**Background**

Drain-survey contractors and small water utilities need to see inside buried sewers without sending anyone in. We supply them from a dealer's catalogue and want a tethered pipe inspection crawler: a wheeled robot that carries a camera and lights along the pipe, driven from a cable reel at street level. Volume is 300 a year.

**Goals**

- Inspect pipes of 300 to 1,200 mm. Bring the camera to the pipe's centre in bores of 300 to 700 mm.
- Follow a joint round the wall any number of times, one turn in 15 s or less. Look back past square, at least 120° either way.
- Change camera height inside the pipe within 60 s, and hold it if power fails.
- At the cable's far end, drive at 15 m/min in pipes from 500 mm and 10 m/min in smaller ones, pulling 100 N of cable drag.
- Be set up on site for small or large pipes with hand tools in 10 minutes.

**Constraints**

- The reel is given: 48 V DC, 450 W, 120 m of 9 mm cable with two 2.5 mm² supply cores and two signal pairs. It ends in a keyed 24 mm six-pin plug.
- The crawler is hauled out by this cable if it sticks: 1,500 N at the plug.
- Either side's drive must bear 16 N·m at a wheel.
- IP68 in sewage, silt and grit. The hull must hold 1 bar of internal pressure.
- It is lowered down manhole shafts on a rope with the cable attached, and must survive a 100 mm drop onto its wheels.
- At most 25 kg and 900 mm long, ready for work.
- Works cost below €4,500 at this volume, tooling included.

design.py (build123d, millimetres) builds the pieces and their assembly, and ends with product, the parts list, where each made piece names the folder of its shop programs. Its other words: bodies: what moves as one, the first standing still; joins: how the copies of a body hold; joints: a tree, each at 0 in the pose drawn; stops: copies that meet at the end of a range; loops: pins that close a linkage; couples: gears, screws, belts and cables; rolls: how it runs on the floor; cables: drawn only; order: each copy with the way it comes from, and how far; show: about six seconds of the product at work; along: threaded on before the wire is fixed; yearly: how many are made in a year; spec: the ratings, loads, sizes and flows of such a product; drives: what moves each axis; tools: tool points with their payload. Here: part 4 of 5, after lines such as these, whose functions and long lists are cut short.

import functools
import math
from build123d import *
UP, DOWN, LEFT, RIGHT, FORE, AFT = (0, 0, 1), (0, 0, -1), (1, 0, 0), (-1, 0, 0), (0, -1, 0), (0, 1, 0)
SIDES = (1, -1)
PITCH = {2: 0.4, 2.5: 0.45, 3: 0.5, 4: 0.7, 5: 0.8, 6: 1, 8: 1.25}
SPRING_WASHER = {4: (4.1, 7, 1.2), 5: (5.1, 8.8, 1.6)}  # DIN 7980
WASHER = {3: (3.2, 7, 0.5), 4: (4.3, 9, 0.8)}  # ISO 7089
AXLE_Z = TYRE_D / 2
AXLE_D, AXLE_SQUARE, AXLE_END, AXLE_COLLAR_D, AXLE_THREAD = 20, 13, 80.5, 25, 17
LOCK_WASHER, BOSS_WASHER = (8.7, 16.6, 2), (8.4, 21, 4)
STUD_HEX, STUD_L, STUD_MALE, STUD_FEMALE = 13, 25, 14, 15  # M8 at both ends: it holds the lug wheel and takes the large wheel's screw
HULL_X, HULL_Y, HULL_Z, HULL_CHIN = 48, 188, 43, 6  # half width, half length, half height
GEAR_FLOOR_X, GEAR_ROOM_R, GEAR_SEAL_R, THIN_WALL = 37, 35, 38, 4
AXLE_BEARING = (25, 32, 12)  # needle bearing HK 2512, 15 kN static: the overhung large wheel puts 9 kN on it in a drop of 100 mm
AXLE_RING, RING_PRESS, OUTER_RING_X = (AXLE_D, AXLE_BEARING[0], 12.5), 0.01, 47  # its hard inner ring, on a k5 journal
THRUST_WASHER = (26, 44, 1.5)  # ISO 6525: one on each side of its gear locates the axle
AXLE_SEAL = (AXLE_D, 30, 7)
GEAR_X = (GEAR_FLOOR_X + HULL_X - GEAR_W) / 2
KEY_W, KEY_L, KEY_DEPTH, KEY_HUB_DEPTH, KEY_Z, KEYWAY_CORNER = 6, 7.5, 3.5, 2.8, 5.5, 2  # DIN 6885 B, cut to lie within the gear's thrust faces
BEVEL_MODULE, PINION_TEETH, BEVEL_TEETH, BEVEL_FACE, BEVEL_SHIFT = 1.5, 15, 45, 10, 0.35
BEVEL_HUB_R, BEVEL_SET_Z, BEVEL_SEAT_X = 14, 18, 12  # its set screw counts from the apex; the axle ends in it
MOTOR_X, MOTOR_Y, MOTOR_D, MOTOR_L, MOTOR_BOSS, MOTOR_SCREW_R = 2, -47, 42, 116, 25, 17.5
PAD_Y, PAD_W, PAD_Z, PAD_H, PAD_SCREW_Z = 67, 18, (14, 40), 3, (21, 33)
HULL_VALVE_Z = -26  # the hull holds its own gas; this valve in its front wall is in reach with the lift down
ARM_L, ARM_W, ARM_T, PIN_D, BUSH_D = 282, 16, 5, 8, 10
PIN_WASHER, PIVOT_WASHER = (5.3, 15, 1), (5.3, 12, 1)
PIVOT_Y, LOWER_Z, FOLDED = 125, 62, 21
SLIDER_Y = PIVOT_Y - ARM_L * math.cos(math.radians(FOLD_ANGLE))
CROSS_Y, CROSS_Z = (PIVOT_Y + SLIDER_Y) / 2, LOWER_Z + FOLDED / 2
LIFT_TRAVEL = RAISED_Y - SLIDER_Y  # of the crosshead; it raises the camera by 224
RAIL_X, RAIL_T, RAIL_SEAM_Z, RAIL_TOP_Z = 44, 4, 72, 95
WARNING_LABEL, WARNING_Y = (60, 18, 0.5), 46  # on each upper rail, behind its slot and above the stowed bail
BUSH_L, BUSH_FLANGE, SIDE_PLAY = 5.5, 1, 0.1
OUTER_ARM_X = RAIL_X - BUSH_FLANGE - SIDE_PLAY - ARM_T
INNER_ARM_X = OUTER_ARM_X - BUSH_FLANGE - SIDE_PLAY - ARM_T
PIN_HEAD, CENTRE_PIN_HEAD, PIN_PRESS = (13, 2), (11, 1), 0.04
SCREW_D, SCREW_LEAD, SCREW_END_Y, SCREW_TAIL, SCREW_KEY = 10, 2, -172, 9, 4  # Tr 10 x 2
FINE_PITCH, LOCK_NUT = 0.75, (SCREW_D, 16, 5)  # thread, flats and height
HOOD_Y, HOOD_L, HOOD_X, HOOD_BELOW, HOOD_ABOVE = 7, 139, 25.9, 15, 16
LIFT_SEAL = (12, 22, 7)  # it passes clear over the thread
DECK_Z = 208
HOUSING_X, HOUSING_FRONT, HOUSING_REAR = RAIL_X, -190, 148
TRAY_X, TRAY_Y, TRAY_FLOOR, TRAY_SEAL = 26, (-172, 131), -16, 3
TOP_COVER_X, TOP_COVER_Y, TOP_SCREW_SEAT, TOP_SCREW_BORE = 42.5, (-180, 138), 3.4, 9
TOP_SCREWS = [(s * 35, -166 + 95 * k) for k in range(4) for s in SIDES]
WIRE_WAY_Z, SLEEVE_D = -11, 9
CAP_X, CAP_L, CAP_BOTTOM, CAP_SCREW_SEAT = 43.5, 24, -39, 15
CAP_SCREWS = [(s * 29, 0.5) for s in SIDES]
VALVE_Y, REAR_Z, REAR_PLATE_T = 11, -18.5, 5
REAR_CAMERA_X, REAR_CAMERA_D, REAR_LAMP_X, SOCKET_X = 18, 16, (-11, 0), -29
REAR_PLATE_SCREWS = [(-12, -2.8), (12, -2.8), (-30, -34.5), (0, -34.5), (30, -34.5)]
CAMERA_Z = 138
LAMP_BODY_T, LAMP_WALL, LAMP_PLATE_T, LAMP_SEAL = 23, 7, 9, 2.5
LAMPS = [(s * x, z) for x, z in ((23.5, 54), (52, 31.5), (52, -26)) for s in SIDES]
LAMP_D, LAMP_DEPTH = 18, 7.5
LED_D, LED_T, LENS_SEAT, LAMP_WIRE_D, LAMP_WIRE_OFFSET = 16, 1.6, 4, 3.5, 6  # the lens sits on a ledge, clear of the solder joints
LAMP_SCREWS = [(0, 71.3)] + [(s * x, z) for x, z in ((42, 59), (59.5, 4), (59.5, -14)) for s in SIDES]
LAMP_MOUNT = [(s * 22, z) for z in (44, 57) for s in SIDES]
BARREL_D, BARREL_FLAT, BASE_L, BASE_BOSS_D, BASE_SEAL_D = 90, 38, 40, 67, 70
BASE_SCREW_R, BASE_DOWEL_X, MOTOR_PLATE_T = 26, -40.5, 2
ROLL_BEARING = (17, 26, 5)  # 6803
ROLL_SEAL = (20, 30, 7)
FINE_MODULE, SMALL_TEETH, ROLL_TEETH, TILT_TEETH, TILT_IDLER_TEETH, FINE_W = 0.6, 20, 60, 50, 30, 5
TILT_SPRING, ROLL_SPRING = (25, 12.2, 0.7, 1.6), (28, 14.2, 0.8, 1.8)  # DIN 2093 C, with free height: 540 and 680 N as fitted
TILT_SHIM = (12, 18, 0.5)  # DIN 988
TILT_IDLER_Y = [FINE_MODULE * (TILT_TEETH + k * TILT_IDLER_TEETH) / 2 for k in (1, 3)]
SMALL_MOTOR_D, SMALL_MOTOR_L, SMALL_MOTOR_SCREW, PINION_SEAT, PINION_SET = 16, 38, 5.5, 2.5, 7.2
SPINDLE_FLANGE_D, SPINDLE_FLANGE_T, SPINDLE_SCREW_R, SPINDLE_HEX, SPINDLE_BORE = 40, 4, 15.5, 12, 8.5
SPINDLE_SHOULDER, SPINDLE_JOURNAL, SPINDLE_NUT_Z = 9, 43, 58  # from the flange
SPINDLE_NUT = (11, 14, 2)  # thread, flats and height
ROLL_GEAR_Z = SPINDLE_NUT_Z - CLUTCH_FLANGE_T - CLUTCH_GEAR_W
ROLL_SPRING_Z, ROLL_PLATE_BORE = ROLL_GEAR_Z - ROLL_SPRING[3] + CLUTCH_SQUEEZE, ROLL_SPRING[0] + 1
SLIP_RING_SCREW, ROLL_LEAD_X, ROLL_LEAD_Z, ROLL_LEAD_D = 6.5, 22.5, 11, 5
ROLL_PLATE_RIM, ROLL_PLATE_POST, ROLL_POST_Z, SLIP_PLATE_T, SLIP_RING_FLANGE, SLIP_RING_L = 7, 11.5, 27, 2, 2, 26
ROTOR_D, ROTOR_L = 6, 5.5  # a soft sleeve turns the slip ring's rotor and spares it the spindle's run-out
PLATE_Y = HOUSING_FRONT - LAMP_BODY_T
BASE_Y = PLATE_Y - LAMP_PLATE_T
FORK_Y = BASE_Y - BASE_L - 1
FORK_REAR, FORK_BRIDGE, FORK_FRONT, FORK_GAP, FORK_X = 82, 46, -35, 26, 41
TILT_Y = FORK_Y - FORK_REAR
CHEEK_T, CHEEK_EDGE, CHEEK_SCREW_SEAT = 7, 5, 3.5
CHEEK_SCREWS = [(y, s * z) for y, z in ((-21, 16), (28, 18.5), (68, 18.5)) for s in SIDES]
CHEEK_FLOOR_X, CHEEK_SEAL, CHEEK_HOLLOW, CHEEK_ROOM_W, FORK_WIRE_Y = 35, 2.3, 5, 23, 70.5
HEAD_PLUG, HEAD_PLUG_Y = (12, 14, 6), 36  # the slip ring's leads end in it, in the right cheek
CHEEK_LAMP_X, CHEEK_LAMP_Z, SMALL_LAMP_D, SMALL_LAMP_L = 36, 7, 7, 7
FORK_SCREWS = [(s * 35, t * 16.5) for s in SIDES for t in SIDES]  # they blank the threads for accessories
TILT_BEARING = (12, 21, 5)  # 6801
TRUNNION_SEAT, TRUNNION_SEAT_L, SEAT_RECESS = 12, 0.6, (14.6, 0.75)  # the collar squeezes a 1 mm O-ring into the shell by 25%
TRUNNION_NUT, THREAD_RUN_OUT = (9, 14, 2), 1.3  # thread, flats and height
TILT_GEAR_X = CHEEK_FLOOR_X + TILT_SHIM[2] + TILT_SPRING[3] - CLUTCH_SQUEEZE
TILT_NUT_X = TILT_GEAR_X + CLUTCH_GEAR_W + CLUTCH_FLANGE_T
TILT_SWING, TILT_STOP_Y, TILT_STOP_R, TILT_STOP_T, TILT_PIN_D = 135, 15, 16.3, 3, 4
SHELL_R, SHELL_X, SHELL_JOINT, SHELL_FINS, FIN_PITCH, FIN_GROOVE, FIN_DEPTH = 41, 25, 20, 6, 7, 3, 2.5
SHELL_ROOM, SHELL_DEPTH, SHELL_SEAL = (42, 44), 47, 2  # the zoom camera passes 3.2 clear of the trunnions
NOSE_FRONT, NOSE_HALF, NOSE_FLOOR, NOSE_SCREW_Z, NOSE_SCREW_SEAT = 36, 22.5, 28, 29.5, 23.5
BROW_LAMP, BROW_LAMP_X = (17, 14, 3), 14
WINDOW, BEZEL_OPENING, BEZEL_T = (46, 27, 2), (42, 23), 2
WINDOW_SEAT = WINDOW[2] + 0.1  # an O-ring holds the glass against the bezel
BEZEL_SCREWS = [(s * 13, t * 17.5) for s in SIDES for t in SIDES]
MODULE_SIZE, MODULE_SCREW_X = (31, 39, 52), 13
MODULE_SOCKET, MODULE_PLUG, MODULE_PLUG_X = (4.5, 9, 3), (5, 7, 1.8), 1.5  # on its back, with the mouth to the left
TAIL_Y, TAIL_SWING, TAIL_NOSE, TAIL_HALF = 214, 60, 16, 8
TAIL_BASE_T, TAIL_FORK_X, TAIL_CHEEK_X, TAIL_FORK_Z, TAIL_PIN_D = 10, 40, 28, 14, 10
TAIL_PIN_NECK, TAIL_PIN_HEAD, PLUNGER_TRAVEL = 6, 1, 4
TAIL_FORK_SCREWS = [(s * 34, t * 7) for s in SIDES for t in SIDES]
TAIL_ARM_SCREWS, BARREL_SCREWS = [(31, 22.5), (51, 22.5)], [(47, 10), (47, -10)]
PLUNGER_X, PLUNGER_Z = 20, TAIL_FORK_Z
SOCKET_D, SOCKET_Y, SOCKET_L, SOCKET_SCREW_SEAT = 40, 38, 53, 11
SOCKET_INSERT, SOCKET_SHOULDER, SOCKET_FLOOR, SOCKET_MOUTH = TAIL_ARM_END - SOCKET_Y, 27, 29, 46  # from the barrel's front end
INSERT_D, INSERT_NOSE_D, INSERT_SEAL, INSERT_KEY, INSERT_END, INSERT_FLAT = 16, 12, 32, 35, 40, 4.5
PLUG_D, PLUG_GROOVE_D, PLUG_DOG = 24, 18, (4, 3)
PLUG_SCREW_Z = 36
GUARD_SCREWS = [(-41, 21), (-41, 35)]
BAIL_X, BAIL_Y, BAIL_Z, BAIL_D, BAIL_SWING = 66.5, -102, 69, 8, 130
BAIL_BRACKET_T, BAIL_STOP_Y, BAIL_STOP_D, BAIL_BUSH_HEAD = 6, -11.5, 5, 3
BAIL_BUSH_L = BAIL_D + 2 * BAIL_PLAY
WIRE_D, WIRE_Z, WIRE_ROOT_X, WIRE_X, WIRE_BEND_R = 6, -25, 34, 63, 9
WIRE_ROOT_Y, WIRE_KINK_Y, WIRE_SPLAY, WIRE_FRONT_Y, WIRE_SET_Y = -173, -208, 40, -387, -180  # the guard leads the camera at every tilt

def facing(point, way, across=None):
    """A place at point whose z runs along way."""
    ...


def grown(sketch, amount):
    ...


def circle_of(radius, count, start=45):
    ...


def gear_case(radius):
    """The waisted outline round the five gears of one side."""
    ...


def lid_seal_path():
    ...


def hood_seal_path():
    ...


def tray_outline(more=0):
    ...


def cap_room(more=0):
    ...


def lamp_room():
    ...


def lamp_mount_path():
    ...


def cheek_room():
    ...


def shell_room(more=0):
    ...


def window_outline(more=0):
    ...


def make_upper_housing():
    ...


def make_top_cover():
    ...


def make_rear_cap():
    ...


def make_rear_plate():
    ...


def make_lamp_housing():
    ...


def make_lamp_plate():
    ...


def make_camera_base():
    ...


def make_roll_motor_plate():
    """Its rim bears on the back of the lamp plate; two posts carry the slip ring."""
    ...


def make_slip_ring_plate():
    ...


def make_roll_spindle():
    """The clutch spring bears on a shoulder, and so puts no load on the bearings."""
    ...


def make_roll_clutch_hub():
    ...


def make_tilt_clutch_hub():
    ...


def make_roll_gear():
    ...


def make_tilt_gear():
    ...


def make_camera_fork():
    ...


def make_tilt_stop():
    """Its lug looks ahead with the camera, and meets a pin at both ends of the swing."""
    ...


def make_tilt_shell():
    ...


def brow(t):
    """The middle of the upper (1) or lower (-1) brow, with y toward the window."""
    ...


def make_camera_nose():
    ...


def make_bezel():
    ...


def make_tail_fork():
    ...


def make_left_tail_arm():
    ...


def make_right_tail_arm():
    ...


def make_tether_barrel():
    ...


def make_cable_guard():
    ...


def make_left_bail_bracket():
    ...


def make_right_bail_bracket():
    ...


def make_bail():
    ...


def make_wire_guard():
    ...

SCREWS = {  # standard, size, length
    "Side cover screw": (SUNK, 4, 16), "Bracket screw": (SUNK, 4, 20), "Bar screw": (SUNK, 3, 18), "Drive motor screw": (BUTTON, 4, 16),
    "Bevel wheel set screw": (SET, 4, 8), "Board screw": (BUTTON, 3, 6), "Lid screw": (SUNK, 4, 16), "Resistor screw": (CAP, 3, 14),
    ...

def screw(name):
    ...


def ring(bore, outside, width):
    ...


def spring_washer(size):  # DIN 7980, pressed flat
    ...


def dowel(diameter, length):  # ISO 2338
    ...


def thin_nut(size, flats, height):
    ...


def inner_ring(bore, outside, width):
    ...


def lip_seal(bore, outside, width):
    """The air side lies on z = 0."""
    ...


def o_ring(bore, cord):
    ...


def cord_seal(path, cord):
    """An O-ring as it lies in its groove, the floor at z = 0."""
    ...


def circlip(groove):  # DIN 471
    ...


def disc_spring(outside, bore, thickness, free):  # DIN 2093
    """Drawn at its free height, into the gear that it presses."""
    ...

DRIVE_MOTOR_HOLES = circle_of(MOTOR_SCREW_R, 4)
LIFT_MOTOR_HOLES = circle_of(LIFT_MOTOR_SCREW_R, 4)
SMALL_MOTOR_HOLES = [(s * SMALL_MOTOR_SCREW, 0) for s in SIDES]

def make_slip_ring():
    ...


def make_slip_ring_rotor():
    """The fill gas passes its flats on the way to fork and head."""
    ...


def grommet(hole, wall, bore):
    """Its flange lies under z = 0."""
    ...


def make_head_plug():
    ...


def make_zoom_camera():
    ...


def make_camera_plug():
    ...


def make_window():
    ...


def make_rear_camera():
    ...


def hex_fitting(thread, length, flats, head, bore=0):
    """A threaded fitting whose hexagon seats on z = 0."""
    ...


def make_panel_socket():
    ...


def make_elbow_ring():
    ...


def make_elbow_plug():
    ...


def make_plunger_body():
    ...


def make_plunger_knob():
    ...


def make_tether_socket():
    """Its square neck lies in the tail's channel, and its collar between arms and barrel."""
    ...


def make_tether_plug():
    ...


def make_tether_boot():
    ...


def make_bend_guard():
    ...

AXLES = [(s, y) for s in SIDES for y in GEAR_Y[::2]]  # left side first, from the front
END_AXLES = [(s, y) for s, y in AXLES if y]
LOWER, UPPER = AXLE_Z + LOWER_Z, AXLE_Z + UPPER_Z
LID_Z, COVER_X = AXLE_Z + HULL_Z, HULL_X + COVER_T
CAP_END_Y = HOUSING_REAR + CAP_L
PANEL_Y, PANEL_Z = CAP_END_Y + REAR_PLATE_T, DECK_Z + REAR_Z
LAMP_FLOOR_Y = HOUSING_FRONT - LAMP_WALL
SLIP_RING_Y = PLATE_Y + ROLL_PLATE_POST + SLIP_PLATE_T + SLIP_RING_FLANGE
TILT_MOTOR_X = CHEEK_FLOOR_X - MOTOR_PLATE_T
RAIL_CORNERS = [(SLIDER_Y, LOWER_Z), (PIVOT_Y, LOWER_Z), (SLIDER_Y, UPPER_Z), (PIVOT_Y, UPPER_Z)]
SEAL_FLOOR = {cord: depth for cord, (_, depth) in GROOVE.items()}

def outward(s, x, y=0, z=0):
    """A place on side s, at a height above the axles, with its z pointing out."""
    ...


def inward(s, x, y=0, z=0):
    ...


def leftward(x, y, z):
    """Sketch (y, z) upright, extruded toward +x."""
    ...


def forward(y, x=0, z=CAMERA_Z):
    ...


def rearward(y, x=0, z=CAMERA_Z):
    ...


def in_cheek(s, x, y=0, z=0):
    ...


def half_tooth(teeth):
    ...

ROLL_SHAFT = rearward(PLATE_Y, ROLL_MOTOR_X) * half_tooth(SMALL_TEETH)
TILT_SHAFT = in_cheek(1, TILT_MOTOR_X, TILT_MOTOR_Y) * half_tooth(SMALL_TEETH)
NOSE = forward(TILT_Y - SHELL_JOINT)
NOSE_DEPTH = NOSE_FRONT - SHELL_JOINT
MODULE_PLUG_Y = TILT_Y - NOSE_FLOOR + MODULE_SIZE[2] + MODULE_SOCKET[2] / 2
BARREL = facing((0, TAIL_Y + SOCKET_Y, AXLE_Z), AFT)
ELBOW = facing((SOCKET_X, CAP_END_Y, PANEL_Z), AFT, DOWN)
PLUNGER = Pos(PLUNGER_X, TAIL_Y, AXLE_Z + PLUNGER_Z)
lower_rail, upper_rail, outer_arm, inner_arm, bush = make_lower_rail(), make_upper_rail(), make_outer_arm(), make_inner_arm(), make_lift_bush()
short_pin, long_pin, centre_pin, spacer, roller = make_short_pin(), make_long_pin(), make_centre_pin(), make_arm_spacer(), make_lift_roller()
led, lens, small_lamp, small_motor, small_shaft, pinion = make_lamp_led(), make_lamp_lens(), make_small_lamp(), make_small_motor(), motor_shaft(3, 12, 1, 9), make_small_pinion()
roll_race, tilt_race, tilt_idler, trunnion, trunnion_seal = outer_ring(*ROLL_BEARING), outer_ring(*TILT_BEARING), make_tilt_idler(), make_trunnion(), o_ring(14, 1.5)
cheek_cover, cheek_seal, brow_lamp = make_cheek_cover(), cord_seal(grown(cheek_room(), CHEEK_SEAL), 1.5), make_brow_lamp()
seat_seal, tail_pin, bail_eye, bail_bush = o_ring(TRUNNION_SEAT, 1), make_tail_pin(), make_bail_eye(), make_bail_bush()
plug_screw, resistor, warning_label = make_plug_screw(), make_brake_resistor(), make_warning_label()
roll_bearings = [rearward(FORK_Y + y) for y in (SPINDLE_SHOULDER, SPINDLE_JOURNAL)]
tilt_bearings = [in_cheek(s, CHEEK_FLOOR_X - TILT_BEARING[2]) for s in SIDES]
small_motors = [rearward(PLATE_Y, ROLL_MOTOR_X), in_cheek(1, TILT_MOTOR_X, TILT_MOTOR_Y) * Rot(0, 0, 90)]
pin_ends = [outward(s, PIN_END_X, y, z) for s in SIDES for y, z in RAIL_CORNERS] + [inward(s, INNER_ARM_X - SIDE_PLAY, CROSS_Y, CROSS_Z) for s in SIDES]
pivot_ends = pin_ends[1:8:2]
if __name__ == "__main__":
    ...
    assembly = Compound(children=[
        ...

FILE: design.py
        *[inward(s, OUTER_ARM_X + ARM_T - CENTRE_PIN_HEAD[1], CROSS_Y, CROSS_Z) * centre_pin for s in SIDES],  # Centre pin
        *[outward(s, INNER_ARM_X + ARM_T, y, z) * spacer for s in SIDES for y, z in RAIL_CORNERS[::3]],  # Arm spacer
        *[inward(s, RAIL_X - SIDE_PLAY / 2, y, z) * roller for s in SIDES for y, z in RAIL_CORNERS[::2]],  # Lift roller
        *[inward(s, RAIL_X, y, z) * bush for s in SIDES for y, z in RAIL_CORNERS[1::2]],  # Rail bush
        *[place * bush for s in SIDES for place in (inward(s, INNER_ARM_X, SLIDER_Y, LOWER_Z), outward(s, INNER_ARM_X + ARM_T, CROSS_Y, CROSS_Z))],  # Arm bush
        *[place * ring(*PIN_WASHER) for place in pin_ends if place not in pivot_ends],  # Pin washer
        *[place * ring(*PIVOT_WASHER) for place in pivot_ends],  # Pivot washer
        *[place * Pos(0, 0, PIN_WASHER[2]) * screw("Pin screw") for place in pin_ends],  # Pin screw

        Pos(0, 0, DECK_Z) * make_upper_housing(),  # Upper housing-1
        forward(HOUSING_REAR, 0, DECK_Z + WIRE_WAY_Z) * ring(SLEEVE_D - 1, SLEEVE_D + 0.1, HOUSING_REAR - TRAY_Y[1]),  # Wire sleeve-1
        Pos(0, 0, DECK_Z - SEAL_FLOOR[2]) * cord_seal(tray_outline(TRAY_SEAL), 2),  # Top cover seal-1
        Pos(0, 0, DECK_Z) * make_top_cover(),  # Top cover-1
        *[Pos(x, y, DECK_Z + TOP_SCREW_SEAT) * screw("Top cover screw") for x, y in TOP_SCREWS],  # Top cover screw
        Pos(0, HOUSING_REAR, DECK_Z) * make_rear_cap(),  # Rear cap-1
        forward(HOUSING_REAR + SEAL_FLOOR[1.5] - 0.75, 0, DECK_Z + WIRE_WAY_Z) * o_ring(10, 1.5),  # Rear cap O-ring-1
        *[rearward(HOUSING_REAR + CAP_SCREW_SEAT, x, DECK_Z + z) * screw("Rear cap screw") for x, z in CAP_SCREWS],  # Rear cap screw
        *[place * hex_fitting(10, 5.5, 14, 7) for place in (facing((CAP_X, HOUSING_REAR + VALVE_Y, PANEL_Z), LEFT), forward(-HULL_Y, 0, AXLE_Z + HULL_VALVE_Z))],  # Fill valve
        rearward(CAP_END_Y - SEAL_FLOOR[1.5], 0, DECK_Z) * cord_seal(cap_room(2.3), 1.5),  # Rear plate seal-1
        Pos(0, CAP_END_Y, DECK_Z) * make_rear_plate(),  # Rear plate-1
        *[rearward(PANEL_Y, x, DECK_Z + z) * screw("Rear plate screw") for x, z in REAR_PLATE_SCREWS],  # Rear plate screw
        rearward(CAP_END_Y, REAR_CAMERA_X, PANEL_Z) * make_rear_camera(),  # Rear camera-1
        *[rearward(PANEL_Y - SMALL_LAMP_L, x, PANEL_Z) * small_lamp for x in REAR_LAMP_X],  # Rear lamp
        rearward(PANEL_Y, SOCKET_X, PANEL_Z) * make_panel_socket(),  # Panel socket-1
        ELBOW * make_elbow_ring(),  # Elbow plug ring-1
        ELBOW * make_elbow_plug(),  # Elbow plug-1

        Pos(0, HOUSING_FRONT, CAMERA_Z) * make_lamp_housing(),  # Lamp housing-1
        rearward(HOUSING_FRONT - SEAL_FLOOR[1.5]) * cord_seal(lamp_mount_path(), 1.5),  # Lamp housing seal-1
        *[forward(LAMP_FLOOR_Y, x, CAMERA_Z + z) * screw("Lamp housing screw") for x, z in LAMP_MOUNT],  # Lamp housing screw
        rearward(PLATE_Y + ROLL_PLATE_POST) * make_slip_ring_plate(),  # Slip ring plate-1
        *[rearward(SLIP_RING_Y - SLIP_RING_FLANGE, 0, CAMERA_Z + s * ROLL_POST_Z) * screw("Slip ring plate screw") for s in SIDES],  # Slip ring plate screw
        forward(SLIP_RING_Y) * make_slip_ring(),  # Slip ring-1
        forward(SLIP_RING_Y) * make_slip_ring_rotor(),  # Slip ring rotor-1
        rearward(SLIP_RING_Y - SLIP_RING_L) * ring(ROTOR_D - 0.1, SPINDLE_BORE + 0.1, ROTOR_L),  # Rotor sleeve-1
        *[rearward(SLIP_RING_Y, s * SLIP_RING_SCREW) * screw("Slip ring screw") for s in SIDES],  # Slip ring screw
        forward(PLATE_Y + SEAL_FLOOR[1.5]) * cord_seal(grown(lamp_room(), LAMP_SEAL), 1.5),  # Lamp plate seal-1
        Pos(0, PLATE_Y, CAMERA_Z) * make_lamp_plate(),  # Lamp plate-1
        *[forward(BASE_Y, x, CAMERA_Z + z) * screw("Lamp plate screw") for x, z in LAMP_SCREWS],  # Lamp plate screw
        *[forward(BASE_Y + LAMP_DEPTH, x, CAMERA_Z + z) * Rot(0, 0, math.degrees(math.atan2(-z, -x))) * led for x, z in LAMPS],  # Lamp LED
        *[forward(BASE_Y + LENS_SEAT, x, CAMERA_Z + z) * lens for x, z in LAMPS],  # Lamp lens
        forward(BASE_Y) * make_camera_base(),  # Camera base-1
        forward(BASE_Y + SEAL_FLOOR[1.5] - 0.75) * o_ring(BASE_SEAL_D, 1.5),  # Camera base O-ring-1
        forward(BASE_Y + 5.5, BASE_DOWEL_X) * dowel(3, 10),  # Camera base dowel-1
        rearward(PLATE_Y) * make_roll_motor_plate(),  # Roll motor plate-1
        forward(PLATE_Y + MOTOR_PLATE_T, ROLL_LEAD_X, CAMERA_Z + ROLL_LEAD_Z) * grommet(ROLL_LEAD_D, MOTOR_PLATE_T, 3),  # Motor plate grommet-1
        *[rearward(PLATE_Y + ROLL_PLATE_RIM, x, CAMERA_Z + z) * screw("Camera base screw") for x, z in circle_of(BASE_SCREW_R, 4)],  # Camera base screw
        *[place * small_motor for place in small_motors],  # Camera motor
        *[place * small_shaft for place in (ROLL_SHAFT, TILT_SHAFT)],  # Camera motor shaft
        *[place * Pos(x, y, MOTOR_PLATE_T) * screw("Small motor screw") for place in small_motors for x, y in SMALL_MOTOR_HOLES],  # Small motor screw
        *[place * Pos(0, 0, PINION_SEAT) * pinion for place in (ROLL_SHAFT, TILT_SHAFT)],  # Small pinion
        *[place * facing((4, 0, PINION_SEAT + PINION_SET), LEFT) * screw("Small set screw") for place in (ROLL_SHAFT, TILT_SHAFT)],  # Small set screw
        *[place * inner_ring(*ROLL_BEARING) for place in roll_bearings],  # Roll bearing inner ring
        *[place * roll_race for place in roll_bearings],  # Roll bearing outer ring
        rearward(BASE_Y - BASE_L) * lip_seal(*ROLL_SEAL),  # Roll seal-1
        rearward(FORK_Y) * make_roll_spindle(),  # Roll spindle-1
        rearward(FORK_Y - SPINDLE_FLANGE_T - SEAL_FLOOR[1.5] + 0.75) * o_ring(14, 1.5),  # Spindle O-ring-1
        *[rearward(FORK_Y, x, CAMERA_Z + z) * screw("Spindle screw") for x, z in circle_of(SPINDLE_SCREW_R, 4)],  # Spindle screw
        rearward(FORK_Y + SPINDLE_JOURNAL + ROLL_BEARING[2]) * circlip(16.2),  # Roll bearing circlip-1
        rearward(FORK_Y + ROLL_SPRING_Z) * disc_spring(*ROLL_SPRING),  # Roll clutch spring-1
        rearward(FORK_Y + ROLL_GEAR_Z) * make_roll_gear(),  # Roll gear-1
        forward(FORK_Y + SPINDLE_NUT_Z) * make_roll_clutch_hub(),  # Roll clutch hub-1
        rearward(FORK_Y + SPINDLE_NUT_Z) * thin_nut(*SPINDLE_NUT),  # Roll clutch nut-1

        Pos(0, TILT_Y, CAMERA_Z) * make_camera_fork(),  # Camera fork-1
        *[in_cheek(s, FORK_X) * cheek_cover for s in SIDES],  # Cheek cover
        *[in_cheek(s, FORK_X - SEAL_FLOOR[1.5]) * cheek_seal for s in SIDES],  # Cheek seal
        *[in_cheek(s, FORK_X + CHEEK_SCREW_SEAT, y, z) * screw("Cheek screw") for s in SIDES for y, z in CHEEK_SCREWS],  # Cheek screw
        *[forward(TILT_Y + FORK_FRONT + SMALL_LAMP_L + 1, s * CHEEK_LAMP_X, CAMERA_Z + t * CHEEK_LAMP_Z) * small_lamp for s in SIDES for t in SIDES],  # Cheek lamp
        *[forward(TILT_Y + FORK_FRONT + 2.5, x, CAMERA_Z + z) * screw("Fork screw") for x, z in FORK_SCREWS],  # Fork screw
        *[place * inner_ring(*TILT_BEARING) for place in tilt_bearings],  # Tilt bearing inner ring
        *[place * tilt_race for place in tilt_bearings],  # Tilt bearing outer ring
        *[in_cheek(1, CHEEK_FLOOR_X - 6, y) * dowel(TILT_PIN_D, 16) for y in TILT_IDLER_Y],  # Tilt idler pin
        *[in_cheek(1, TILT_MOTOR_X + PINION_SEAT, y) * turn * tilt_idler for y, turn in zip(TILT_IDLER_Y, (half_tooth(TILT_IDLER_TEETH), Rot()))],  # Tilt idler
        *[in_cheek(s, SHELL_X) * trunnion for s in SIDES],  # Trunnion
        *[in_cheek(s, SHELL_X + 2.75) * trunnion_seal for s in SIDES],  # Trunnion O-ring
        in_cheek(1, CHEEK_FLOOR_X) * ring(*TILT_SHIM),  # Tilt clutch shim-1
        in_cheek(1, CHEEK_FLOOR_X + TILT_SHIM[2]) * disc_spring(*TILT_SPRING),  # Tilt clutch spring-1
        in_cheek(1, TILT_GEAR_X) * make_tilt_gear(),  # Tilt gear-1
        facing((TILT_NUT_X, TILT_Y, CAMERA_Z), RIGHT) * make_tilt_clutch_hub(),  # Tilt clutch hub-1
        *[in_cheek(s, SHELL_X - SEAT_RECESS[1] / 2) * seat_seal for s in SIDES],  # Trunnion seat O-ring
        in_cheek(-1, CHEEK_FLOOR_X) * make_tilt_stop(),  # Tilt stop-1
        in_cheek(-1, CHEEK_FLOOR_X - 6, TILT_STOP_Y) * dowel(TILT_PIN_D, 14),  # Tilt stop pin-1
        *[in_cheek(s, x) * thin_nut(*TRUNNION_NUT) for s in SIDES for x in (SHELL_ROOM[0] / 2 - TRUNNION_NUT[2], TILT_NUT_X)],  # Trunnion nut
        in_cheek(-1, CHEEK_FLOOR_X, HEAD_PLUG_Y) * make_head_plug(),  # Head connector-1
        in_cheek(1, 0) * make_tilt_shell(),  # Tilt shell-1
        NOSE * Pos(0, 0, -SEAL_FLOOR[1.5]) * cord_seal(shell_room(SHELL_SEAL), 1.5),  # Nose seal-1
        NOSE * make_camera_nose(),  # Camera nose-1
        *[NOSE * brow(t).location * Pos(s * BROW_LAMP_X, 0, -BROW_LAMP[2]) * brow_lamp for t in SIDES for s in SIDES],  # Brow lamp
        *[NOSE * Pos(0, s * NOSE_SCREW_Z, NOSE_SCREW_SEAT - SHELL_JOINT) * screw("Nose screw") for s in SIDES],  # Nose screw
        forward(TILT_Y - NOSE_FLOOR) * make_zoom_camera(),  # Zoom camera-1
        forward(MODULE_PLUG_Y, MODULE_PLUG_X) * make_camera_plug(),  # Camera plug-1
        *[NOSE * Pos(s * MODULE_SCREW_X, 0, NOSE_DEPTH - WINDOW_SEAT) * screw("Zoom camera screw") for s in SIDES],  # Zoom camera screw
        NOSE * Pos(0, 0, NOSE_DEPTH - WINDOW_SEAT - SEAL_FLOOR[1.5]) * cord_seal(window_outline(-1.8), 1.5),  # Window seal-1
        NOSE * Pos(0, 0, NOSE_DEPTH - WINDOW[2]) * make_window(),  # Window-1
        NOSE * Pos(0, 0, NOSE_DEPTH) * make_bezel(),  # Bezel-1
        *[NOSE * Pos(x, y, NOSE_DEPTH + BEZEL_T) * screw("Bezel screw") for x, y in BEZEL_SCREWS],  # Bezel screw

        Pos(0, TAIL_Y, AXLE_Z) * make_tail_fork(),  # Tail fork-1
        *[rearward(HULL_Y + TAIL_BASE_T, x, AXLE_Z + z) * screw("Tail fork screw") for x, z in TAIL_FORK_SCREWS],  # Tail fork screw
        *[inward(s, TAIL_CHEEK_X, TAIL_Y) * tail_pin for s in SIDES],  # Tail pin
        PLUNGER * make_plunger_body(),  # Index plunger-1
        PLUNGER * make_plunger_knob(),  # Index plunger knob-1
        Pos(-PLUNGER_X, TAIL_Y, AXLE_Z + TAIL_PIN_NECK / 2 + 10) * screw("Tail pin set screw"),  # Tail pin set screw-1
        leftward(0, TAIL_Y, 0) * make_left_tail_arm(),  # Left tail arm-1
        leftward(0, TAIL_Y, 0) * make_right_tail_arm(),  # Right tail arm-1
        *[outward(1, TAIL_HALF, TAIL_Y + y, z) * screw("Tail arm screw") for y, z in TAIL_ARM_SCREWS],  # Tail arm screw
        BARREL * make_tether_barrel(),  # Tether barrel-1
        *[outward(1, SOCKET_SCREW_SEAT, TAIL_Y + y, z) * screw("Barrel screw") for y, z in BARREL_SCREWS],  # Barrel screw
        BARREL * make_tether_socket(),  # Tether socket-1
        BARREL * Pos(0, 0, INSERT_SEAL) * o_ring(9.5, 1.5),  # Tether O-ring-1
        BARREL * make_tether_plug(),  # Tether plug-1
        *[outward(s, PLUG_GROOVE_D / 2, TAIL_Y + SOCKET_Y + PLUG_SCREW_Z) * plug_screw for s in SIDES],  # Tether plug screw
        BARREL * Pos(0, 0, SOCKET_MOUTH) * make_tether_boot(),  # Tether boot-1
        BARREL * Pos(0, 0, SOCKET_MOUTH) * make_bend_guard(),  # Bend guard-1
        Pos(GUARD_SCREWS[0][0], HULL_Y, AXLE_Z + (GUARD_SCREWS[0][1] + GUARD_SCREWS[1][1]) / 2) * make_cable_guard(),  # Cable guard-1
        *[rearward(HULL_Y + 8, x, AXLE_Z + z) * screw("Cable guard screw") for x, z in GUARD_SCREWS],  # Cable guard screw
        leftward(COVER_X, BAIL_Y, BAIL_Z) * make_left_bail_bracket(),  # Left bail bracket-1
        leftward(-COVER_X, BAIL_Y, BAIL_Z) * make_right_bail_bracket(),  # Right bail bracket-1
        *[outward(s, COVER_X + BAIL_BRACKET_T, -PAD_Y, z) * ring(*WASHER[4]) for s in SIDES for z in PAD_SCREW_Z],  # Bracket washer
        *[outward(s, COVER_X + BAIL_BRACKET_T + WASHER[4][2], -PAD_Y, z) * spring_washer(4) for s in SIDES for z in PAD_SCREW_Z],  # Bracket lock washer
        *[outward(s, COVER_X + BAIL_BRACKET_T + WASHER[4][2] + SPRING_WASHER[4][2], -PAD_Y, z) * screw("Bail bracket screw") for s in SIDES for z in PAD_SCREW_Z],  # Bail bracket screw
        *[outward(s, COVER_X, BAIL_Y + BAIL_STOP_Y, BAIL_Z) * dowel(BAIL_STOP_D, 14) for s in SIDES],  # Bail stop pin
        Pos(0, BAIL_Y, AXLE_Z + BAIL_Z) * make_bail(),  # Bail-1
        *[leftward(s * BAIL_X - BAIL_D / 2, BAIL_Y, BAIL_Z) * bail_eye for s in SIDES],  # Bail eye
        *[outward(s, COVER_X + BAIL_BRACKET_T, BAIL_Y, BAIL_Z) * bail_bush for s in SIDES],  # Bail bush
        *[outward(s, COVER_X + BAIL_BRACKET_T + BAIL_BUSH_L + BAIL_BUSH_HEAD, BAIL_Y, BAIL_Z) * screw("Bail screw") for s in SIDES],  # Bail screw
        Pos(0, WIRE_ROOT_Y, AXLE_Z + WIRE_Z) * make_wire_guard(),  # Wire guard-1
        *[facing((s * WIRE_ROOT_X, WIRE_SET_Y, AXLE_Z + WIRE_Z - WIRE_D / 2 - SCREWS["Wire guard set screw"][2]), DOWN) * screw("Wire guard set screw") for s in SIDES],  # Wire guard set screw
    ])


# ---------------------------------------------------------------- product

BRIGHT, STAINLESS = ("aluminium 6061-T6", "aluminium"), ("stainless steel 304", "stainless steel")
TURNED_STAINLESS, SHAFT_STEEL = ("stainless steel 303", "stainless steel"), ("stainless steel 420", "stainless steel")
GEAR_STEEL, BRASS, RUBBER, BOARD = ("case-hardening steel 16MnCr5", "steel"), ("brass C360", "brass"), ("rubber NBR", "black rubber"), ("FR4", "green plastic")
MADE = {
    BRIGHT: ["Hull", "Side cover", "Hull lid", "Motor bracket", "Board bar", "Lug hub", "Middle hub", "Wheel extension", "Outer rim", "Lift hood",
             "Seal carrier", "Upper housing", "Rear cap", "Rear plate", "Lamp housing", "Lamp plate", "Camera base", "Roll motor plate", "Camera fork", "Cheek cover",
             "Tilt stop", "Tilt shell", "Camera nose", "Tail fork", "Left tail arm", "Right tail arm", "Tether barrel", "Cable guard"],
    ("aluminium 6061-T6", "black paint"): ["Top cover", "Inner rim"],
    STAINLESS: ["Lower rail", "Upper rail", "Outer arm", "Inner arm", "Slip ring plate", "Bezel", "Left bail bracket", "Right bail bracket", "Bail", "Bail eye", "Wire guard"],
    ("aluminium 7075-T6", "aluminium"): ["Drive boss"],
    TURNED_STAINLESS: ["Short pin", "Long pin", "Centre pin", "Arm spacer", "Crosshead", "Roll spindle", "Roll clutch hub", "Tilt clutch hub", "Trunnion", "Tail pin", "Bail bush"],
    SHAFT_STEEL: ["End axle", "Middle axle"],  # of bar that is sold quenched and tempered to 800 MPa
    GEAR_STEEL: ["Axle gear", "Idler gear"],  # they run in grease
    ("phosphor bronze", "bronze"): ["Idler bush", "Lift roller"],
    BRASS: ["Roll gear", "Tilt gear", "Small pinion", "Tilt idler"],
    RUBBER: ["Lug tyre", "Middle tyre"],
    BOARD: ["Power board", "Drive board", "Camera board"],
}


def bought(name, material, finish, grams, *threads):
    return {"bought": name, "material": material, "finish": finish, "grams": grams, **({"threads": list(threads)} if threads else {})}


def thread(male, size, start, end, pitch=None):
    return {"male": male, "d": size, "pitch": pitch or PITCH[size], "from": list(start), "to": list(end)}


def face_threads(spots, size, depth):
    return [thread(False, size, (x, y, 0), (x, y, -depth)) for x, y in spots]


def cord(path, size):
    length = path.face().outer_wire().length
    return bought(f"O-ring {length / math.pi - size:.0f} x {size}, NBR 70", "rubber NBR", "black rubber", round(length * size**2 / 1000, 1))


def springy(name, grams):
    return {**bought(name, "spring steel", "blackened spring steel", grams), "flexible": True}


def fine_nut(sizes, grams):
    size, flats, height = sizes
    return bought(f"thin hexagon nut M{size} x {FINE_PITCH}, {flats} across flats, {height} high", "stainless steel 304", "stainless steel", grams, thread(False, size, (0, 0, 0), (0, 0, height), FINE_PITCH))


def shaft_seal(sizes, grams):
    return bought("rotary shaft seal {} x {} x {}, type AS, nbr, 3 bar, stainless spring".format(*sizes), "rubber", "black rubber", grams)


DRIVE_MOTOR = "planetary gear motor 42 mm, 48 V, 80 W, 64:1, 125 rpm, 3.5 N m, encoder"
LIFT_MOTOR = "planetary gear motor 26 mm, 24 V, 30 W, 89:1, 95 rpm, 2.2 N m, encoder"
CAMERA_MOTOR = "planetary gear motor 16 mm, 12 V, 1 W, 15 rpm, 0.3 N m, encoder"
LARGE_TYRE = "block tread tyre 220 x 76 with closed-cell foam insert, for a 5 inch split rim"
BEVEL_SET = "bevel gear set, module 1.5, 15:45 teeth, hardened, with D bore and square bore"
LEAD_SCREW = "lead screw Tr 10 x 2, stainless, with machined ends and flanged bronze nut with two wipers"
SLIP_RING = "capsule slip ring 7.9 mm, 12 ways, 1 A"
INDEX_PLUNGER = "short index plunger M8x1, pin 4, travel 4"
ELBOW_PLUG = "circular cable plug M12 A, 8 pins, angled, 30 V, 2 A, IP68"
TETHER_PLUG = "keyed push-in tether plug 24 mm, 6 pins, 60 V, 15 A, IP68, with boot and spiral bend guard"
LIFT_BUSH = bought("flanged composite bush 8 x 10 x 5.5, flange 15", "bronze strip with sintered bronze and PTFE lining", "bronze", 2)
SMALL_LAMP = bought("sealed LED lamp 7 mm, white, with its resistor for 12 V, 0.5 W", "PC", "#fff6d8 plastic", 0.5)
BOUGHT = {
    **{name: {"bought": "{} M{}x{}".format(*size), "finish": "stainless steel"} for name, size in SCREWS.items()},
    **{f"{place} bearing {part} ring": {"bought": f"BEARING {number}"} for place, number in (("Pinion", 6902), ("Roll", 6803), ("Tilt", 6801)) for part in ("inner", "outer")},
    "Axle bearing inner ring": bought("inner ring LR {} x {} x {} for a needle bearing, hardened and ground".format(*AXLE_RING), "bearing steel 100Cr6", "steel", 17),
    "Axle bearing outer ring": bought("drawn cup needle bearing HK2512, {} x {} x {}".format(*AXLE_BEARING), "bearing steel 100Cr6", "steel", 20),
    "Thrust washer": bought("plain thrust washer {} x {} x {}, self-lubricating".format(*THRUST_WASHER), "PA6-GF30", "dark grey plastic", 2.1),
    **{f"{place} lock washer": bought("spring lock washer M{}, DIN 7980, square section, {} x {} x {}".format(size, *SPRING_WASHER[size]), "stainless spring steel 301", "stainless steel", grams)
       for place, size, grams in (("Hub", 4, 0.23), ("Bracket", 4, 0.23), ("Rail", 5, 0.5))},
    "Bracket washer": {"bought": "ISO7089 M4", "finish": "stainless steel"}, "Resistor washer": {"bought": "ISO7089 M3", "finish": "stainless steel"},
    "Resistor nut": {"bought": "ISO4032 M3", "finish": "stainless steel"},
    "Brake resistor": bought("thick-film resistor TO-247, 47 ohm, rated for 140 W on a heat sink, with insulated back and twin lead", "copper, ceramic and epoxy", "black plastic", 6.5),
    **{f"Lift bearing {part} ring": bought("double-row angular-contact ball bearing 3000, 10 x 26 x 12", "bearing steel 100Cr6", "steel", grams) for part, grams in (("inner", 7), ("outer", 17))},
    **{name: {"bought": f"ISO2338 {size}"} for name, size in (("Idler pin", "10x26"), ("Camera base dowel", "3x10"), ("Tilt idler pin", "4x16"), ("Tilt stop pin", "4x14"))},
    "Bail stop pin": bought("grooved pin ISO 8740 5 x 14, stainless", "stainless steel 303", "stainless steel", 2.1), "Trunnion seat O-ring": {"bought": f"ORING {TRUNNION_SEAT}x1"},
    **{f"{name} O-ring": {"bought": f"ORING {bore}x1.5"} for name, bore in (("Carrier", 23.5), ("Rear cap", 10), ("Camera base", BASE_SEAL_D), ("Spindle", 14), ("Tether", 9.5), ("Trunnion", 14))},
    "Side cover seal": cord(gear_case(GEAR_SEAL_R), 2), "Lid seal": cord(lid_seal_path(), 2), "Hood seal": cord(hood_seal_path(), 1.5),
    "Top cover seal": cord(tray_outline(TRAY_SEAL), 2), "Rear plate seal": cord(cap_room(2.3), 1.5), "Lamp housing seal": cord(lamp_mount_path(), 1.5),
    "Lamp plate seal": cord(grown(lamp_room(), LAMP_SEAL), 1.5), "Cheek seal": cord(grown(cheek_room(), CHEEK_SEAL), 1.5), "Nose seal": cord(shell_room(SHELL_SEAL), 1.5),
    "Window seal": cord(window_outline(-1.8), 1.5),
    "Axle seal": shaft_seal(AXLE_SEAL, 6), "Lift seal": shaft_seal(LIFT_SEAL, 4), "Roll seal": shaft_seal(ROLL_SEAL, 6),

    "Axle key": bought(f"parallel key DIN6885 B {KEY_W} x {KEY_W} x {KEY_L}", "steel C45", "steel", 2.3),
    "Boss washer": bought("thick washer DIN 7349 M8, {} x {} x {}".format(*BOSS_WASHER), "stainless steel 304", "stainless steel", 9.2),
    "Wheel stud": bought(f"hexagon spacer M8 x {STUD_L}, male and female, {STUD_HEX} across flats", "stainless steel 303", "stainless steel", 29,
                         thread(True, 8, (0, 0, 0), (0, 0, -STUD_MALE)), thread(False, 8, (0, 0, STUD_L), (0, 0, STUD_L - STUD_FEMALE))),
    "Wheel washer": bought("wedge-locking washer pair M8, {} x {} x {}".format(*LOCK_WASHER), "stainless steel 316", "stainless steel", 2.2),
    "Pin washer": bought("large or penny washer ISO7093 M5, 15 x 1", "stainless steel 304", "stainless steel", 1.2),
    "Pivot washer": bought("plain washer M5, {} x {} x {}".format(*PIVOT_WASHER), "stainless steel 304", "stainless steel", 0.7),
    "Rail bush": LIFT_BUSH, "Arm bush": LIFT_BUSH, "Trunnion nut": fine_nut(TRUNNION_NUT, 1.6),
    "Roll clutch nut": fine_nut(SPINDLE_NUT, 1.2), "Roll bearing circlip": springy("shaft circlip DIN 471 17 x 1, groove 16.2 x 1.1", 0.8),
    "Tilt clutch spring": springy("disc spring DIN 2093 C {} x {} x {}, free height {}".format(*TILT_SPRING), 2.1),
    "Roll clutch spring": springy("disc spring DIN 2093 C {} x {} x {}, free height {}".format(*ROLL_SPRING), 2.9),
    "Tilt clutch shim": bought("shim ring DIN 988 {} x {} x {}".format(*TILT_SHIM), "spring steel", "steel", 0.55),
    "Large tyre": bought(LARGE_TYRE, "rubber", "black rubber", 540), "Tyre foam": bought(LARGE_TYRE, "foam", "dark grey plastic", 95),
    "Bevel wheel": bought(BEVEL_SET, "case-hardening steel 16MnCr5", "blackened steel", 150, thread(False, 4, (0, BEVEL_HUB_R, BEVEL_SET_Z), (0, AXLE_SQUARE / 2, BEVEL_SET_Z))),
    "Bevel pinion": bought(BEVEL_SET, "case-hardening steel 16MnCr5", "blackened steel", 26),
    "Drive motor": bought(DRIVE_MOTOR, "steel", "blackened steel", 740, *face_threads(DRIVE_MOTOR_HOLES, 4, 8)),
    "Drive motor shaft": bought(DRIVE_MOTOR, "steel C45", "steel", 16),
    "Lift motor": bought(LIFT_MOTOR, "steel", "blackened steel", 230, *face_threads(LIFT_MOTOR_HOLES, 2.5, 6)),
    "Lift motor shaft": bought(LIFT_MOTOR, "steel C45", "steel", 4),
    "Camera motor": bought(CAMERA_MOTOR, "steel", "steel", 36, *face_threads(SMALL_MOTOR_HOLES, 2, 4)),
    "Camera motor shaft": bought(CAMERA_MOTOR, "steel C45", "steel", 1),
    "Lead screw": bought(LEAD_SCREW, "stainless steel 316", "stainless steel", 115, thread(True, SCREW_D, (0, 0, 0), (0, 0, -SCREW_TAIL), FINE_PITCH)),
    "Lead nut": bought(LEAD_SCREW, "phosphor bronze", "bronze", 30), "Lead nut wiper": bought(LEAD_SCREW, "TPU", "black plastic", 0.2),
    "Lift bearing nut": fine_nut(LOCK_NUT, 6),
    "Slip ring": bought(SLIP_RING, "PBT-GF30", "black plastic", 5), "Slip ring rotor": bought(SLIP_RING, "PBT-GF30", "black plastic", 1),
    "Lamp LED": bought("power LED on a notched 16 mm metal-core board, white, 6 V, 6.5 W", "aluminium", "#fff6d8 plastic", 1.5),
    "Lamp lens": bought("LED lens 18 mm, 60 degrees", "PC", "clear", 0.7), "Cheek lamp": SMALL_LAMP, "Rear lamp": SMALL_LAMP,
    "Brow lamp": bought("sealed LED panel {} x {} x {}, white, 140 degrees, with its resistor for 12 V, 1 W".format(*BROW_LAMP), "PC", "#fff6d8 plastic", 1.1),
    "Head connector": bought("in-line plug and socket, 12 ways, 1.25 mm, keyed, 1 A, with adhesive base", "PA6", "white plastic", 1),
    "Camera plug": bought("crimp plug, 6 ways, 1 mm pitch, keyed, with friction lock, 1 A", "PBT-GF30", "white plastic", 0.1),
    "Rotor sleeve": bought("silicone sleeve 8.5 x 6, 5.5 long", "silicone", "black rubber", 0.2),
    "Zoom camera": bought("zoom camera module, 1/4 inch CCD, 10 x optical, with level sensor, 12 V, 3 W", "steel and glass", "black plastic", 95, *face_threads([(s * MODULE_SCREW_X, 0) for s in SIDES], 2, 5)),
    "Window": bought("sapphire window 46 x 27 x 2", "glass", "#262c30 glass", 10),
    "Warning label": bought("self-adhesive warning label {} x {} x {}, printed on its back: crushed hand, 'Press STOP on the reel before reaching in'".format(*WARNING_LABEL), "PC", "#f5c400 plastic", 0.6),
    "Rear camera": bought("sealed bullet camera 16 mm, 12 V, 1 W", "aluminium and glass", "black plastic", 7),
    "Lid grommet": bought("open rubber grommet for a 14 mm hole, bore 10", "rubber", "black rubber", 0.6),
    "Motor plate grommet": bought("open rubber grommet for a 5 mm hole, bore 3", "rubber", "black rubber", 0.1),
    "Wire sleeve": bought("silicone sleeve 9 x 8, 17 long", "silicone", "black rubber", 0.3),
    "Penetrator": bought("potted cable penetrator M10 x 1 with O-ring, cable 6 mm", "stainless steel 316", "stainless steel", 9, thread(True, 10, (0, 0, 0), (0, 0, -8), 1)),
    "Cable gland": bought("cable gland M12 x 1.5, cable 3.5 to 7 mm, brass, with O-ring, IP68", "brass", "nickel", 13, thread(True, 12, (0, 0, 0), (0, 0, -7), 1.5)),
    "Fill valve": bought("gas fill valve M10 x 1 with O-ring and hexagon cap", "brass", "brass", 12, thread(True, 10, (0, 0, 0), (0, 0, -5.5), 1)),
    "Panel socket": bought("circular connector M12 A, 8 pins, panel socket M16 x 1.5 with O-ring, 30 V, 2 A, IP68", "brass", "black plastic", 16,
                           thread(True, 16, (0, 0, 0), (0, 0, -10), 1.5), thread(False, 12, (0, 0, 4), (0, 0, -5), 1)),
    "Elbow plug ring": bought(ELBOW_PLUG, "zinc", "nickel", 9, thread(True, 12, (0, 0, 0), (0, 0, 9), 1)), "Elbow plug": bought(ELBOW_PLUG, "PA6", "black plastic", 20),
    "Index plunger": bought(INDEX_PLUNGER, "stainless steel 303", "stainless steel", 5, thread(True, 8, (0, 0, 0), (0, 0, -8), 1)),
    "Index plunger knob": bought(INDEX_PLUNGER, "steel pin with a pa6 knob", "black plastic", 4),
    "Tether socket": bought("keyed socket insert 16 mm, moulded on its lead, 6 pins, 60 V, 15 A, IP68", "PBT-GF30", "black plastic", 6),
    "Tether plug": bought(TETHER_PLUG, "stainless steel 316", "stainless steel", 70),
    "Tether plug screw": bought("dog-point set screw ISO 4028 M6 x 10, stainless", "stainless steel 304", "stainless steel", 1.3, thread(True, 6, (0, 0, 10), (0, 0, PLUG_DOG[1]))),
    "Tether boot": bought(TETHER_PLUG, "TPU", "#b8452f plastic", 20), "Bend guard": bought(TETHER_PLUG, "stainless spring steel 301", "stainless steel", 14),
}


def copies(name, *numbers):
    return [f"{name}-{n}" for n in numbers]


def batch(name, count, number=1):
    """The copies of the number-th lot of count."""
    return copies(name, *range(count * (number - 1) + 1, count * number + 1))


def firsts(*names):
    return [f"{name}-1" for name in names]


def each(number, *names):
    return [f"{name}-{number}" for name in names]


def bearing(place, *numbers):
    return copies(f"{place} bearing inner ring", *numbers) + copies(f"{place} bearing outer ring", *numbers)


def hinge(name, on, moves, at, axis, **more):
    return {"name": name, "type": "hinge", "on": on, "moves": moves, "at": list(at), "axis": list(axis), **more}


def geared(follows, drive, ratio, *between):
    return {"follows": follows, "drive": drive, "ratio": ratio, "between": list(between)}


bodies, joins, joints, loops, couples, drives = {"hull": []}, [], [], [], [], []
SIDE_NAMES = {1: "left", -1: "right"}
WHEEL_NAMES = [f"{SIDE_NAMES[s]} {'front' if y < 0 else 'rear' if y else 'middle'} wheel" for s, y in AXLES]
WHEEL_JOINTS = [f"{SIDE_NAMES[s]} drive" if y > 0 else name for name, (s, y) in zip(WHEEL_NAMES, AXLES)]
AXLE_NAMES = [f"End axle-{END_AXLES.index((s, y)) + 1}" if y else f"Middle axle-{SIDES.index(s) + 1}" for s, y in AXLES]

for n, (s, y) in enumerate(AXLES, 1):
    name, side = WHEEL_NAMES[n - 1], SIDES.index(s) + 1
    bodies[name] = each(n, "Axle key", "Axle gear", "Drive boss", "Boss washer", "Wheel washer") + batch("Axle bearing inner ring", 2, n) + [AXLE_NAMES[n - 1]]
    joints.append(hinge(WHEEL_JOINTS[n - 1], "hull", name, (s * HULL_X, y, AXLE_Z), LEFT))
    joins += [[copy, AXLE_NAMES[n - 1], "press"] for copy in [f"Axle gear-{n}", *batch("Axle bearing inner ring", 2, n)]]
    joins += [[copy, f"Side cover-{side}", "press"] for copy in (f"Axle seal-{n}", f"Axle bearing outer ring-{2 * n}")]
    joins.append([f"Axle bearing outer ring-{2 * n - 1}", "Hull-1", "press"])
    if y:  # an end wheel, with the idler that links it to the middle one
        k, idler = END_AXLES.index((s, y)) + 1, name.replace("wheel", "idler")
        bodies[name] += each(k, "Lug hub", "Lug tyre", "Wheel stud", "Wheel extension", "Inner rim", "Outer rim", "Large tyre", "Tyre foam", "Large wheel screw")
        bodies[name] += batch("Hub screw", 4, k) + batch("Rim screw", 10, k)
        bodies[idler] = each(k, "Idler gear", "Idler bush")
        # The large tyre is stretched over its seat and squeezed between both rims
        joins += [[*each(k, "Lug tyre", "Lug hub"), "overmould"], [*each(k, "Large tyre", "Inner rim"), "press"], [*each(k, "Idler bush", "Idler gear"), "press"], [f"Idler pin-{k}", "Hull-1", "press"]]
        joints.append(hinge(idler, "hull", idler, (s * GEAR_X, y / 2, AXLE_Z), LEFT))
    else:
        bodies[name] += each(side, "Middle hub", "Middle tyre", "Middle wheel screw", "Bevel wheel", "Bevel wheel set screw") + batch("Hub lock washer", 4, side) + batch("Middle hub screw", 4, side)
        joins.append([*each(side, "Middle tyre", "Middle hub"), "overmould"])

for side, s in enumerate(SIDES, 1):  # each motor turns the middle axle of its side; spur gears link all three
    hand, motor = SIDE_NAMES[s], f"{SIDE_NAMES[s]} motor"
    train = [(f"{hand} drive", f"Axle gear-{3 * side}"), (f"{hand} rear idler", f"Idler gear-{2 * side}"), (f"{hand} middle wheel", f"Axle gear-{3 * side - 1}"),
             (f"{hand} front idler", f"Idler gear-{2 * side - 1}"), (f"{hand} front wheel", f"Axle gear-{3 * side - 2}")]
    bodies[motor] = each(side, "Drive motor shaft", "Bevel pinion", "Pinion bearing inner ring")
    joins.append([*each(side, "Bevel pinion", "Pinion bearing inner ring"), "press"])
    joints.append(hinge(motor, "hull", motor, (s * MOTOR_X, s * MOTOR_Y, AXLE_Z), AFT))
    couples += [geared(follows, drive, -1, wheel, mate) for (drive, mate), (follows, wheel) in zip(train, train[1:])]
    couples.append(geared(motor, f"{hand} middle wheel", BEVEL_TEETH / PINION_TEETH, *each(side, "Bevel pinion", "Bevel wheel")))
    drives.append({"joint": f"{hand} drive", "by": each(side, "Drive motor", "Drive motor shaft"), "rated": 9.5, "peak": 16, "speed": 250})

bodies["crosshead"] = firsts("Crosshead", "Lead nut") + batch("Lead nut wiper", 2) + batch("Lead nut screw", 2) + copies("Arm spacer", 1, 3) + copies("Pin washer", 1, 3) + copies("Pin screw", 1, 5)
bodies["crosshead"] += copies("Lift roller", 1, 3)  # all four rollers turn on their pins
bodies["lead screw"] = firsts("Lead screw", "Lift motor shaft", "Lift bearing inner ring", "Lift bearing nut")
joints += [{"name": "lift", "type": "slide", "on": "hull", "moves": "crosshead", "at": [0, SLIDER_Y, LOWER], "axis": list(AFT), "range": [0, LIFT_TRAVEL]},
           hinge("lead screw", "hull", "lead screw", (0, HOOD_Y, LOWER), FORE)]
couples.append({**geared("lead screw", "lift", 360 / SCREW_LEAD, "Lead screw-1", "Lead nut-1"), "unit": True})
for side, s in enumerate(SIDES, 1):
    inner, outer, corner = f"{SIDE_NAMES[s]} inner arm", f"{SIDE_NAMES[s]} outer arm", 4 * side - 4
    bodies[inner] = each(side, "Inner arm", "Long pin") + batch("Arm bush", 2, side) + each(2 * side, "Arm spacer", "Pivot washer") + [f"Pin screw-{corner + 4}"]
    bodies[outer] = each(side, "Outer arm", "Centre pin") + batch("Short pin", 2, side) + [f"Lift roller-{2 * side}"]
    bodies[outer] += copies("Pin screw", corner + 2, corner + 3, 8 + side) + copies("Pin washer", 2 * side, 4 + side) + [f"Pivot washer-{2 * side - 1}"]
    joins += [[copy, f"Inner arm-{side}", "press"] for copy in [f"Long pin-{side}", *batch("Arm bush", 2, side)]]
    joins += [[copy, f"Outer arm-{side}", "press"] for copy in [f"Centre pin-{side}", *batch("Short pin", 2, side)]]
    joins += [[f"Rail bush-{2 * side - 1}", f"Lower rail-{side}", "press"], [f"Rail bush-{2 * side}", f"Upper rail-{side}", "press"], [f"Warning label-{side}", f"Upper rail-{side}", "glue"]]
    joints += [hinge(inner, "crosshead", inner, (s * INNER_ARM_X, SLIDER_Y, LOWER), LEFT), hinge(outer, "hull", outer, (s * RAIL_X, PIVOT_Y, LOWER), LEFT)]
    loops += [{"between": [inner, outer], "at": [s * OUTER_ARM_X, CROSS_Y, AXLE_Z + CROSS_Z], "axis": list(LEFT)},
              {"between": ["upper housing", outer], "at": [s * RAIL_X, SLIDER_Y, UPPER], "axis": list(LEFT), "type": "slot", "along": list(AFT)}]
loops.append({"between": ["upper housing", "right inner arm"], "at": [-RAIL_X, PIVOT_Y, UPPER], "axis": list(LEFT)})

bodies["upper housing"] = [
    *firsts("Upper housing", "Top cover", "Top cover seal", "Camera board", "Rear cap", "Rear cap O-ring", "Fill valve", "Rear plate", "Rear plate seal", "Rear camera", "Panel socket",
            "Elbow plug ring", "Elbow plug", "Lamp housing", "Lamp housing seal", "Slip ring", "Slip ring plate", "Lamp plate", "Lamp plate seal", "Camera base", "Camera base O-ring",
            "Camera base dowel", "Roll motor plate", "Motor plate grommet", "Wire sleeve", "Camera motor", "Roll seal"),
    *batch("Upper rail", 2), *batch("Warning label", 2), *batch("Upper rail screw", 6), *copies("Rail bush", 2, 4), *batch("Top cover screw", 8), *batch("Board screw", 4, 3), *batch("Rear cap screw", 2),
    *batch("Rear plate screw", 5), *batch("Rear lamp", 2), *batch("Lamp housing screw", 4), *batch("Slip ring screw", 2), *batch("Slip ring plate screw", 2), *batch("Lamp plate screw", 7), *batch("Lamp LED", 6),
    *batch("Lamp lens", 6), *batch("Camera base screw", 4), *batch("Small motor screw", 2), *batch("Roll bearing outer ring", 2)]
bodies["camera fork"] = [
    *firsts("Camera fork", "Roll spindle", "Spindle O-ring", "Roll bearing circlip", "Roll clutch spring", "Roll gear", "Roll clutch hub", "Roll clutch nut",
            "Slip ring rotor", "Rotor sleeve", "Head connector", "Tilt stop pin"), "Camera motor-2", *batch("Spindle screw", 4),
    *batch("Roll bearing inner ring", 2), *batch("Cheek cover", 2), *batch("Cheek seal", 2), *batch("Cheek screw", 12), *batch("Cheek lamp", 4), *batch("Fork screw", 4),
    *batch("Tilt bearing outer ring", 2), *batch("Tilt idler pin", 2), *batch("Small motor screw", 2, 2)]
bodies["camera head"] = [
    *firsts("Tilt shell", "Camera nose", "Nose seal", "Zoom camera", "Camera plug", "Window", "Window seal", "Bezel", "Tilt clutch shim", "Tilt clutch spring", "Tilt gear", "Tilt clutch hub", "Tilt stop"),
    *batch("Brow lamp", 4), *batch("Trunnion", 2), *batch("Trunnion O-ring", 2), *batch("Trunnion seat O-ring", 2),
    *batch("Trunnion nut", 4), *batch("Tilt bearing inner ring", 2), *batch("Nose screw", 2), *batch("Zoom camera screw", 2), *batch("Bezel screw", 4)]
bodies |= {name: each(n, "Camera motor shaft", "Small pinion", "Small set screw") for n, name in enumerate(("roll motor", "tilt motor"), 1)}
bodies |= {f"tilt idler {n}": [f"Tilt idler-{n}"] for n in (1, 2)}
bodies["tail"] = firsts("Left tail arm", "Right tail arm", "Tether barrel", "Tether socket", "Tether O-ring", "Tether plug", "Tether boot", "Bend guard")
bodies["tail"] += batch("Tail arm screw", 2) + batch("Barrel screw", 2) + batch("Tether plug screw", 2)
bodies["plunger knob"], bodies["left tail pin"] = ["Index plunger knob-1"], ["Tail pin-1"]
bodies["bail"] = ["Bail-1", *batch("Bail eye", 2)]
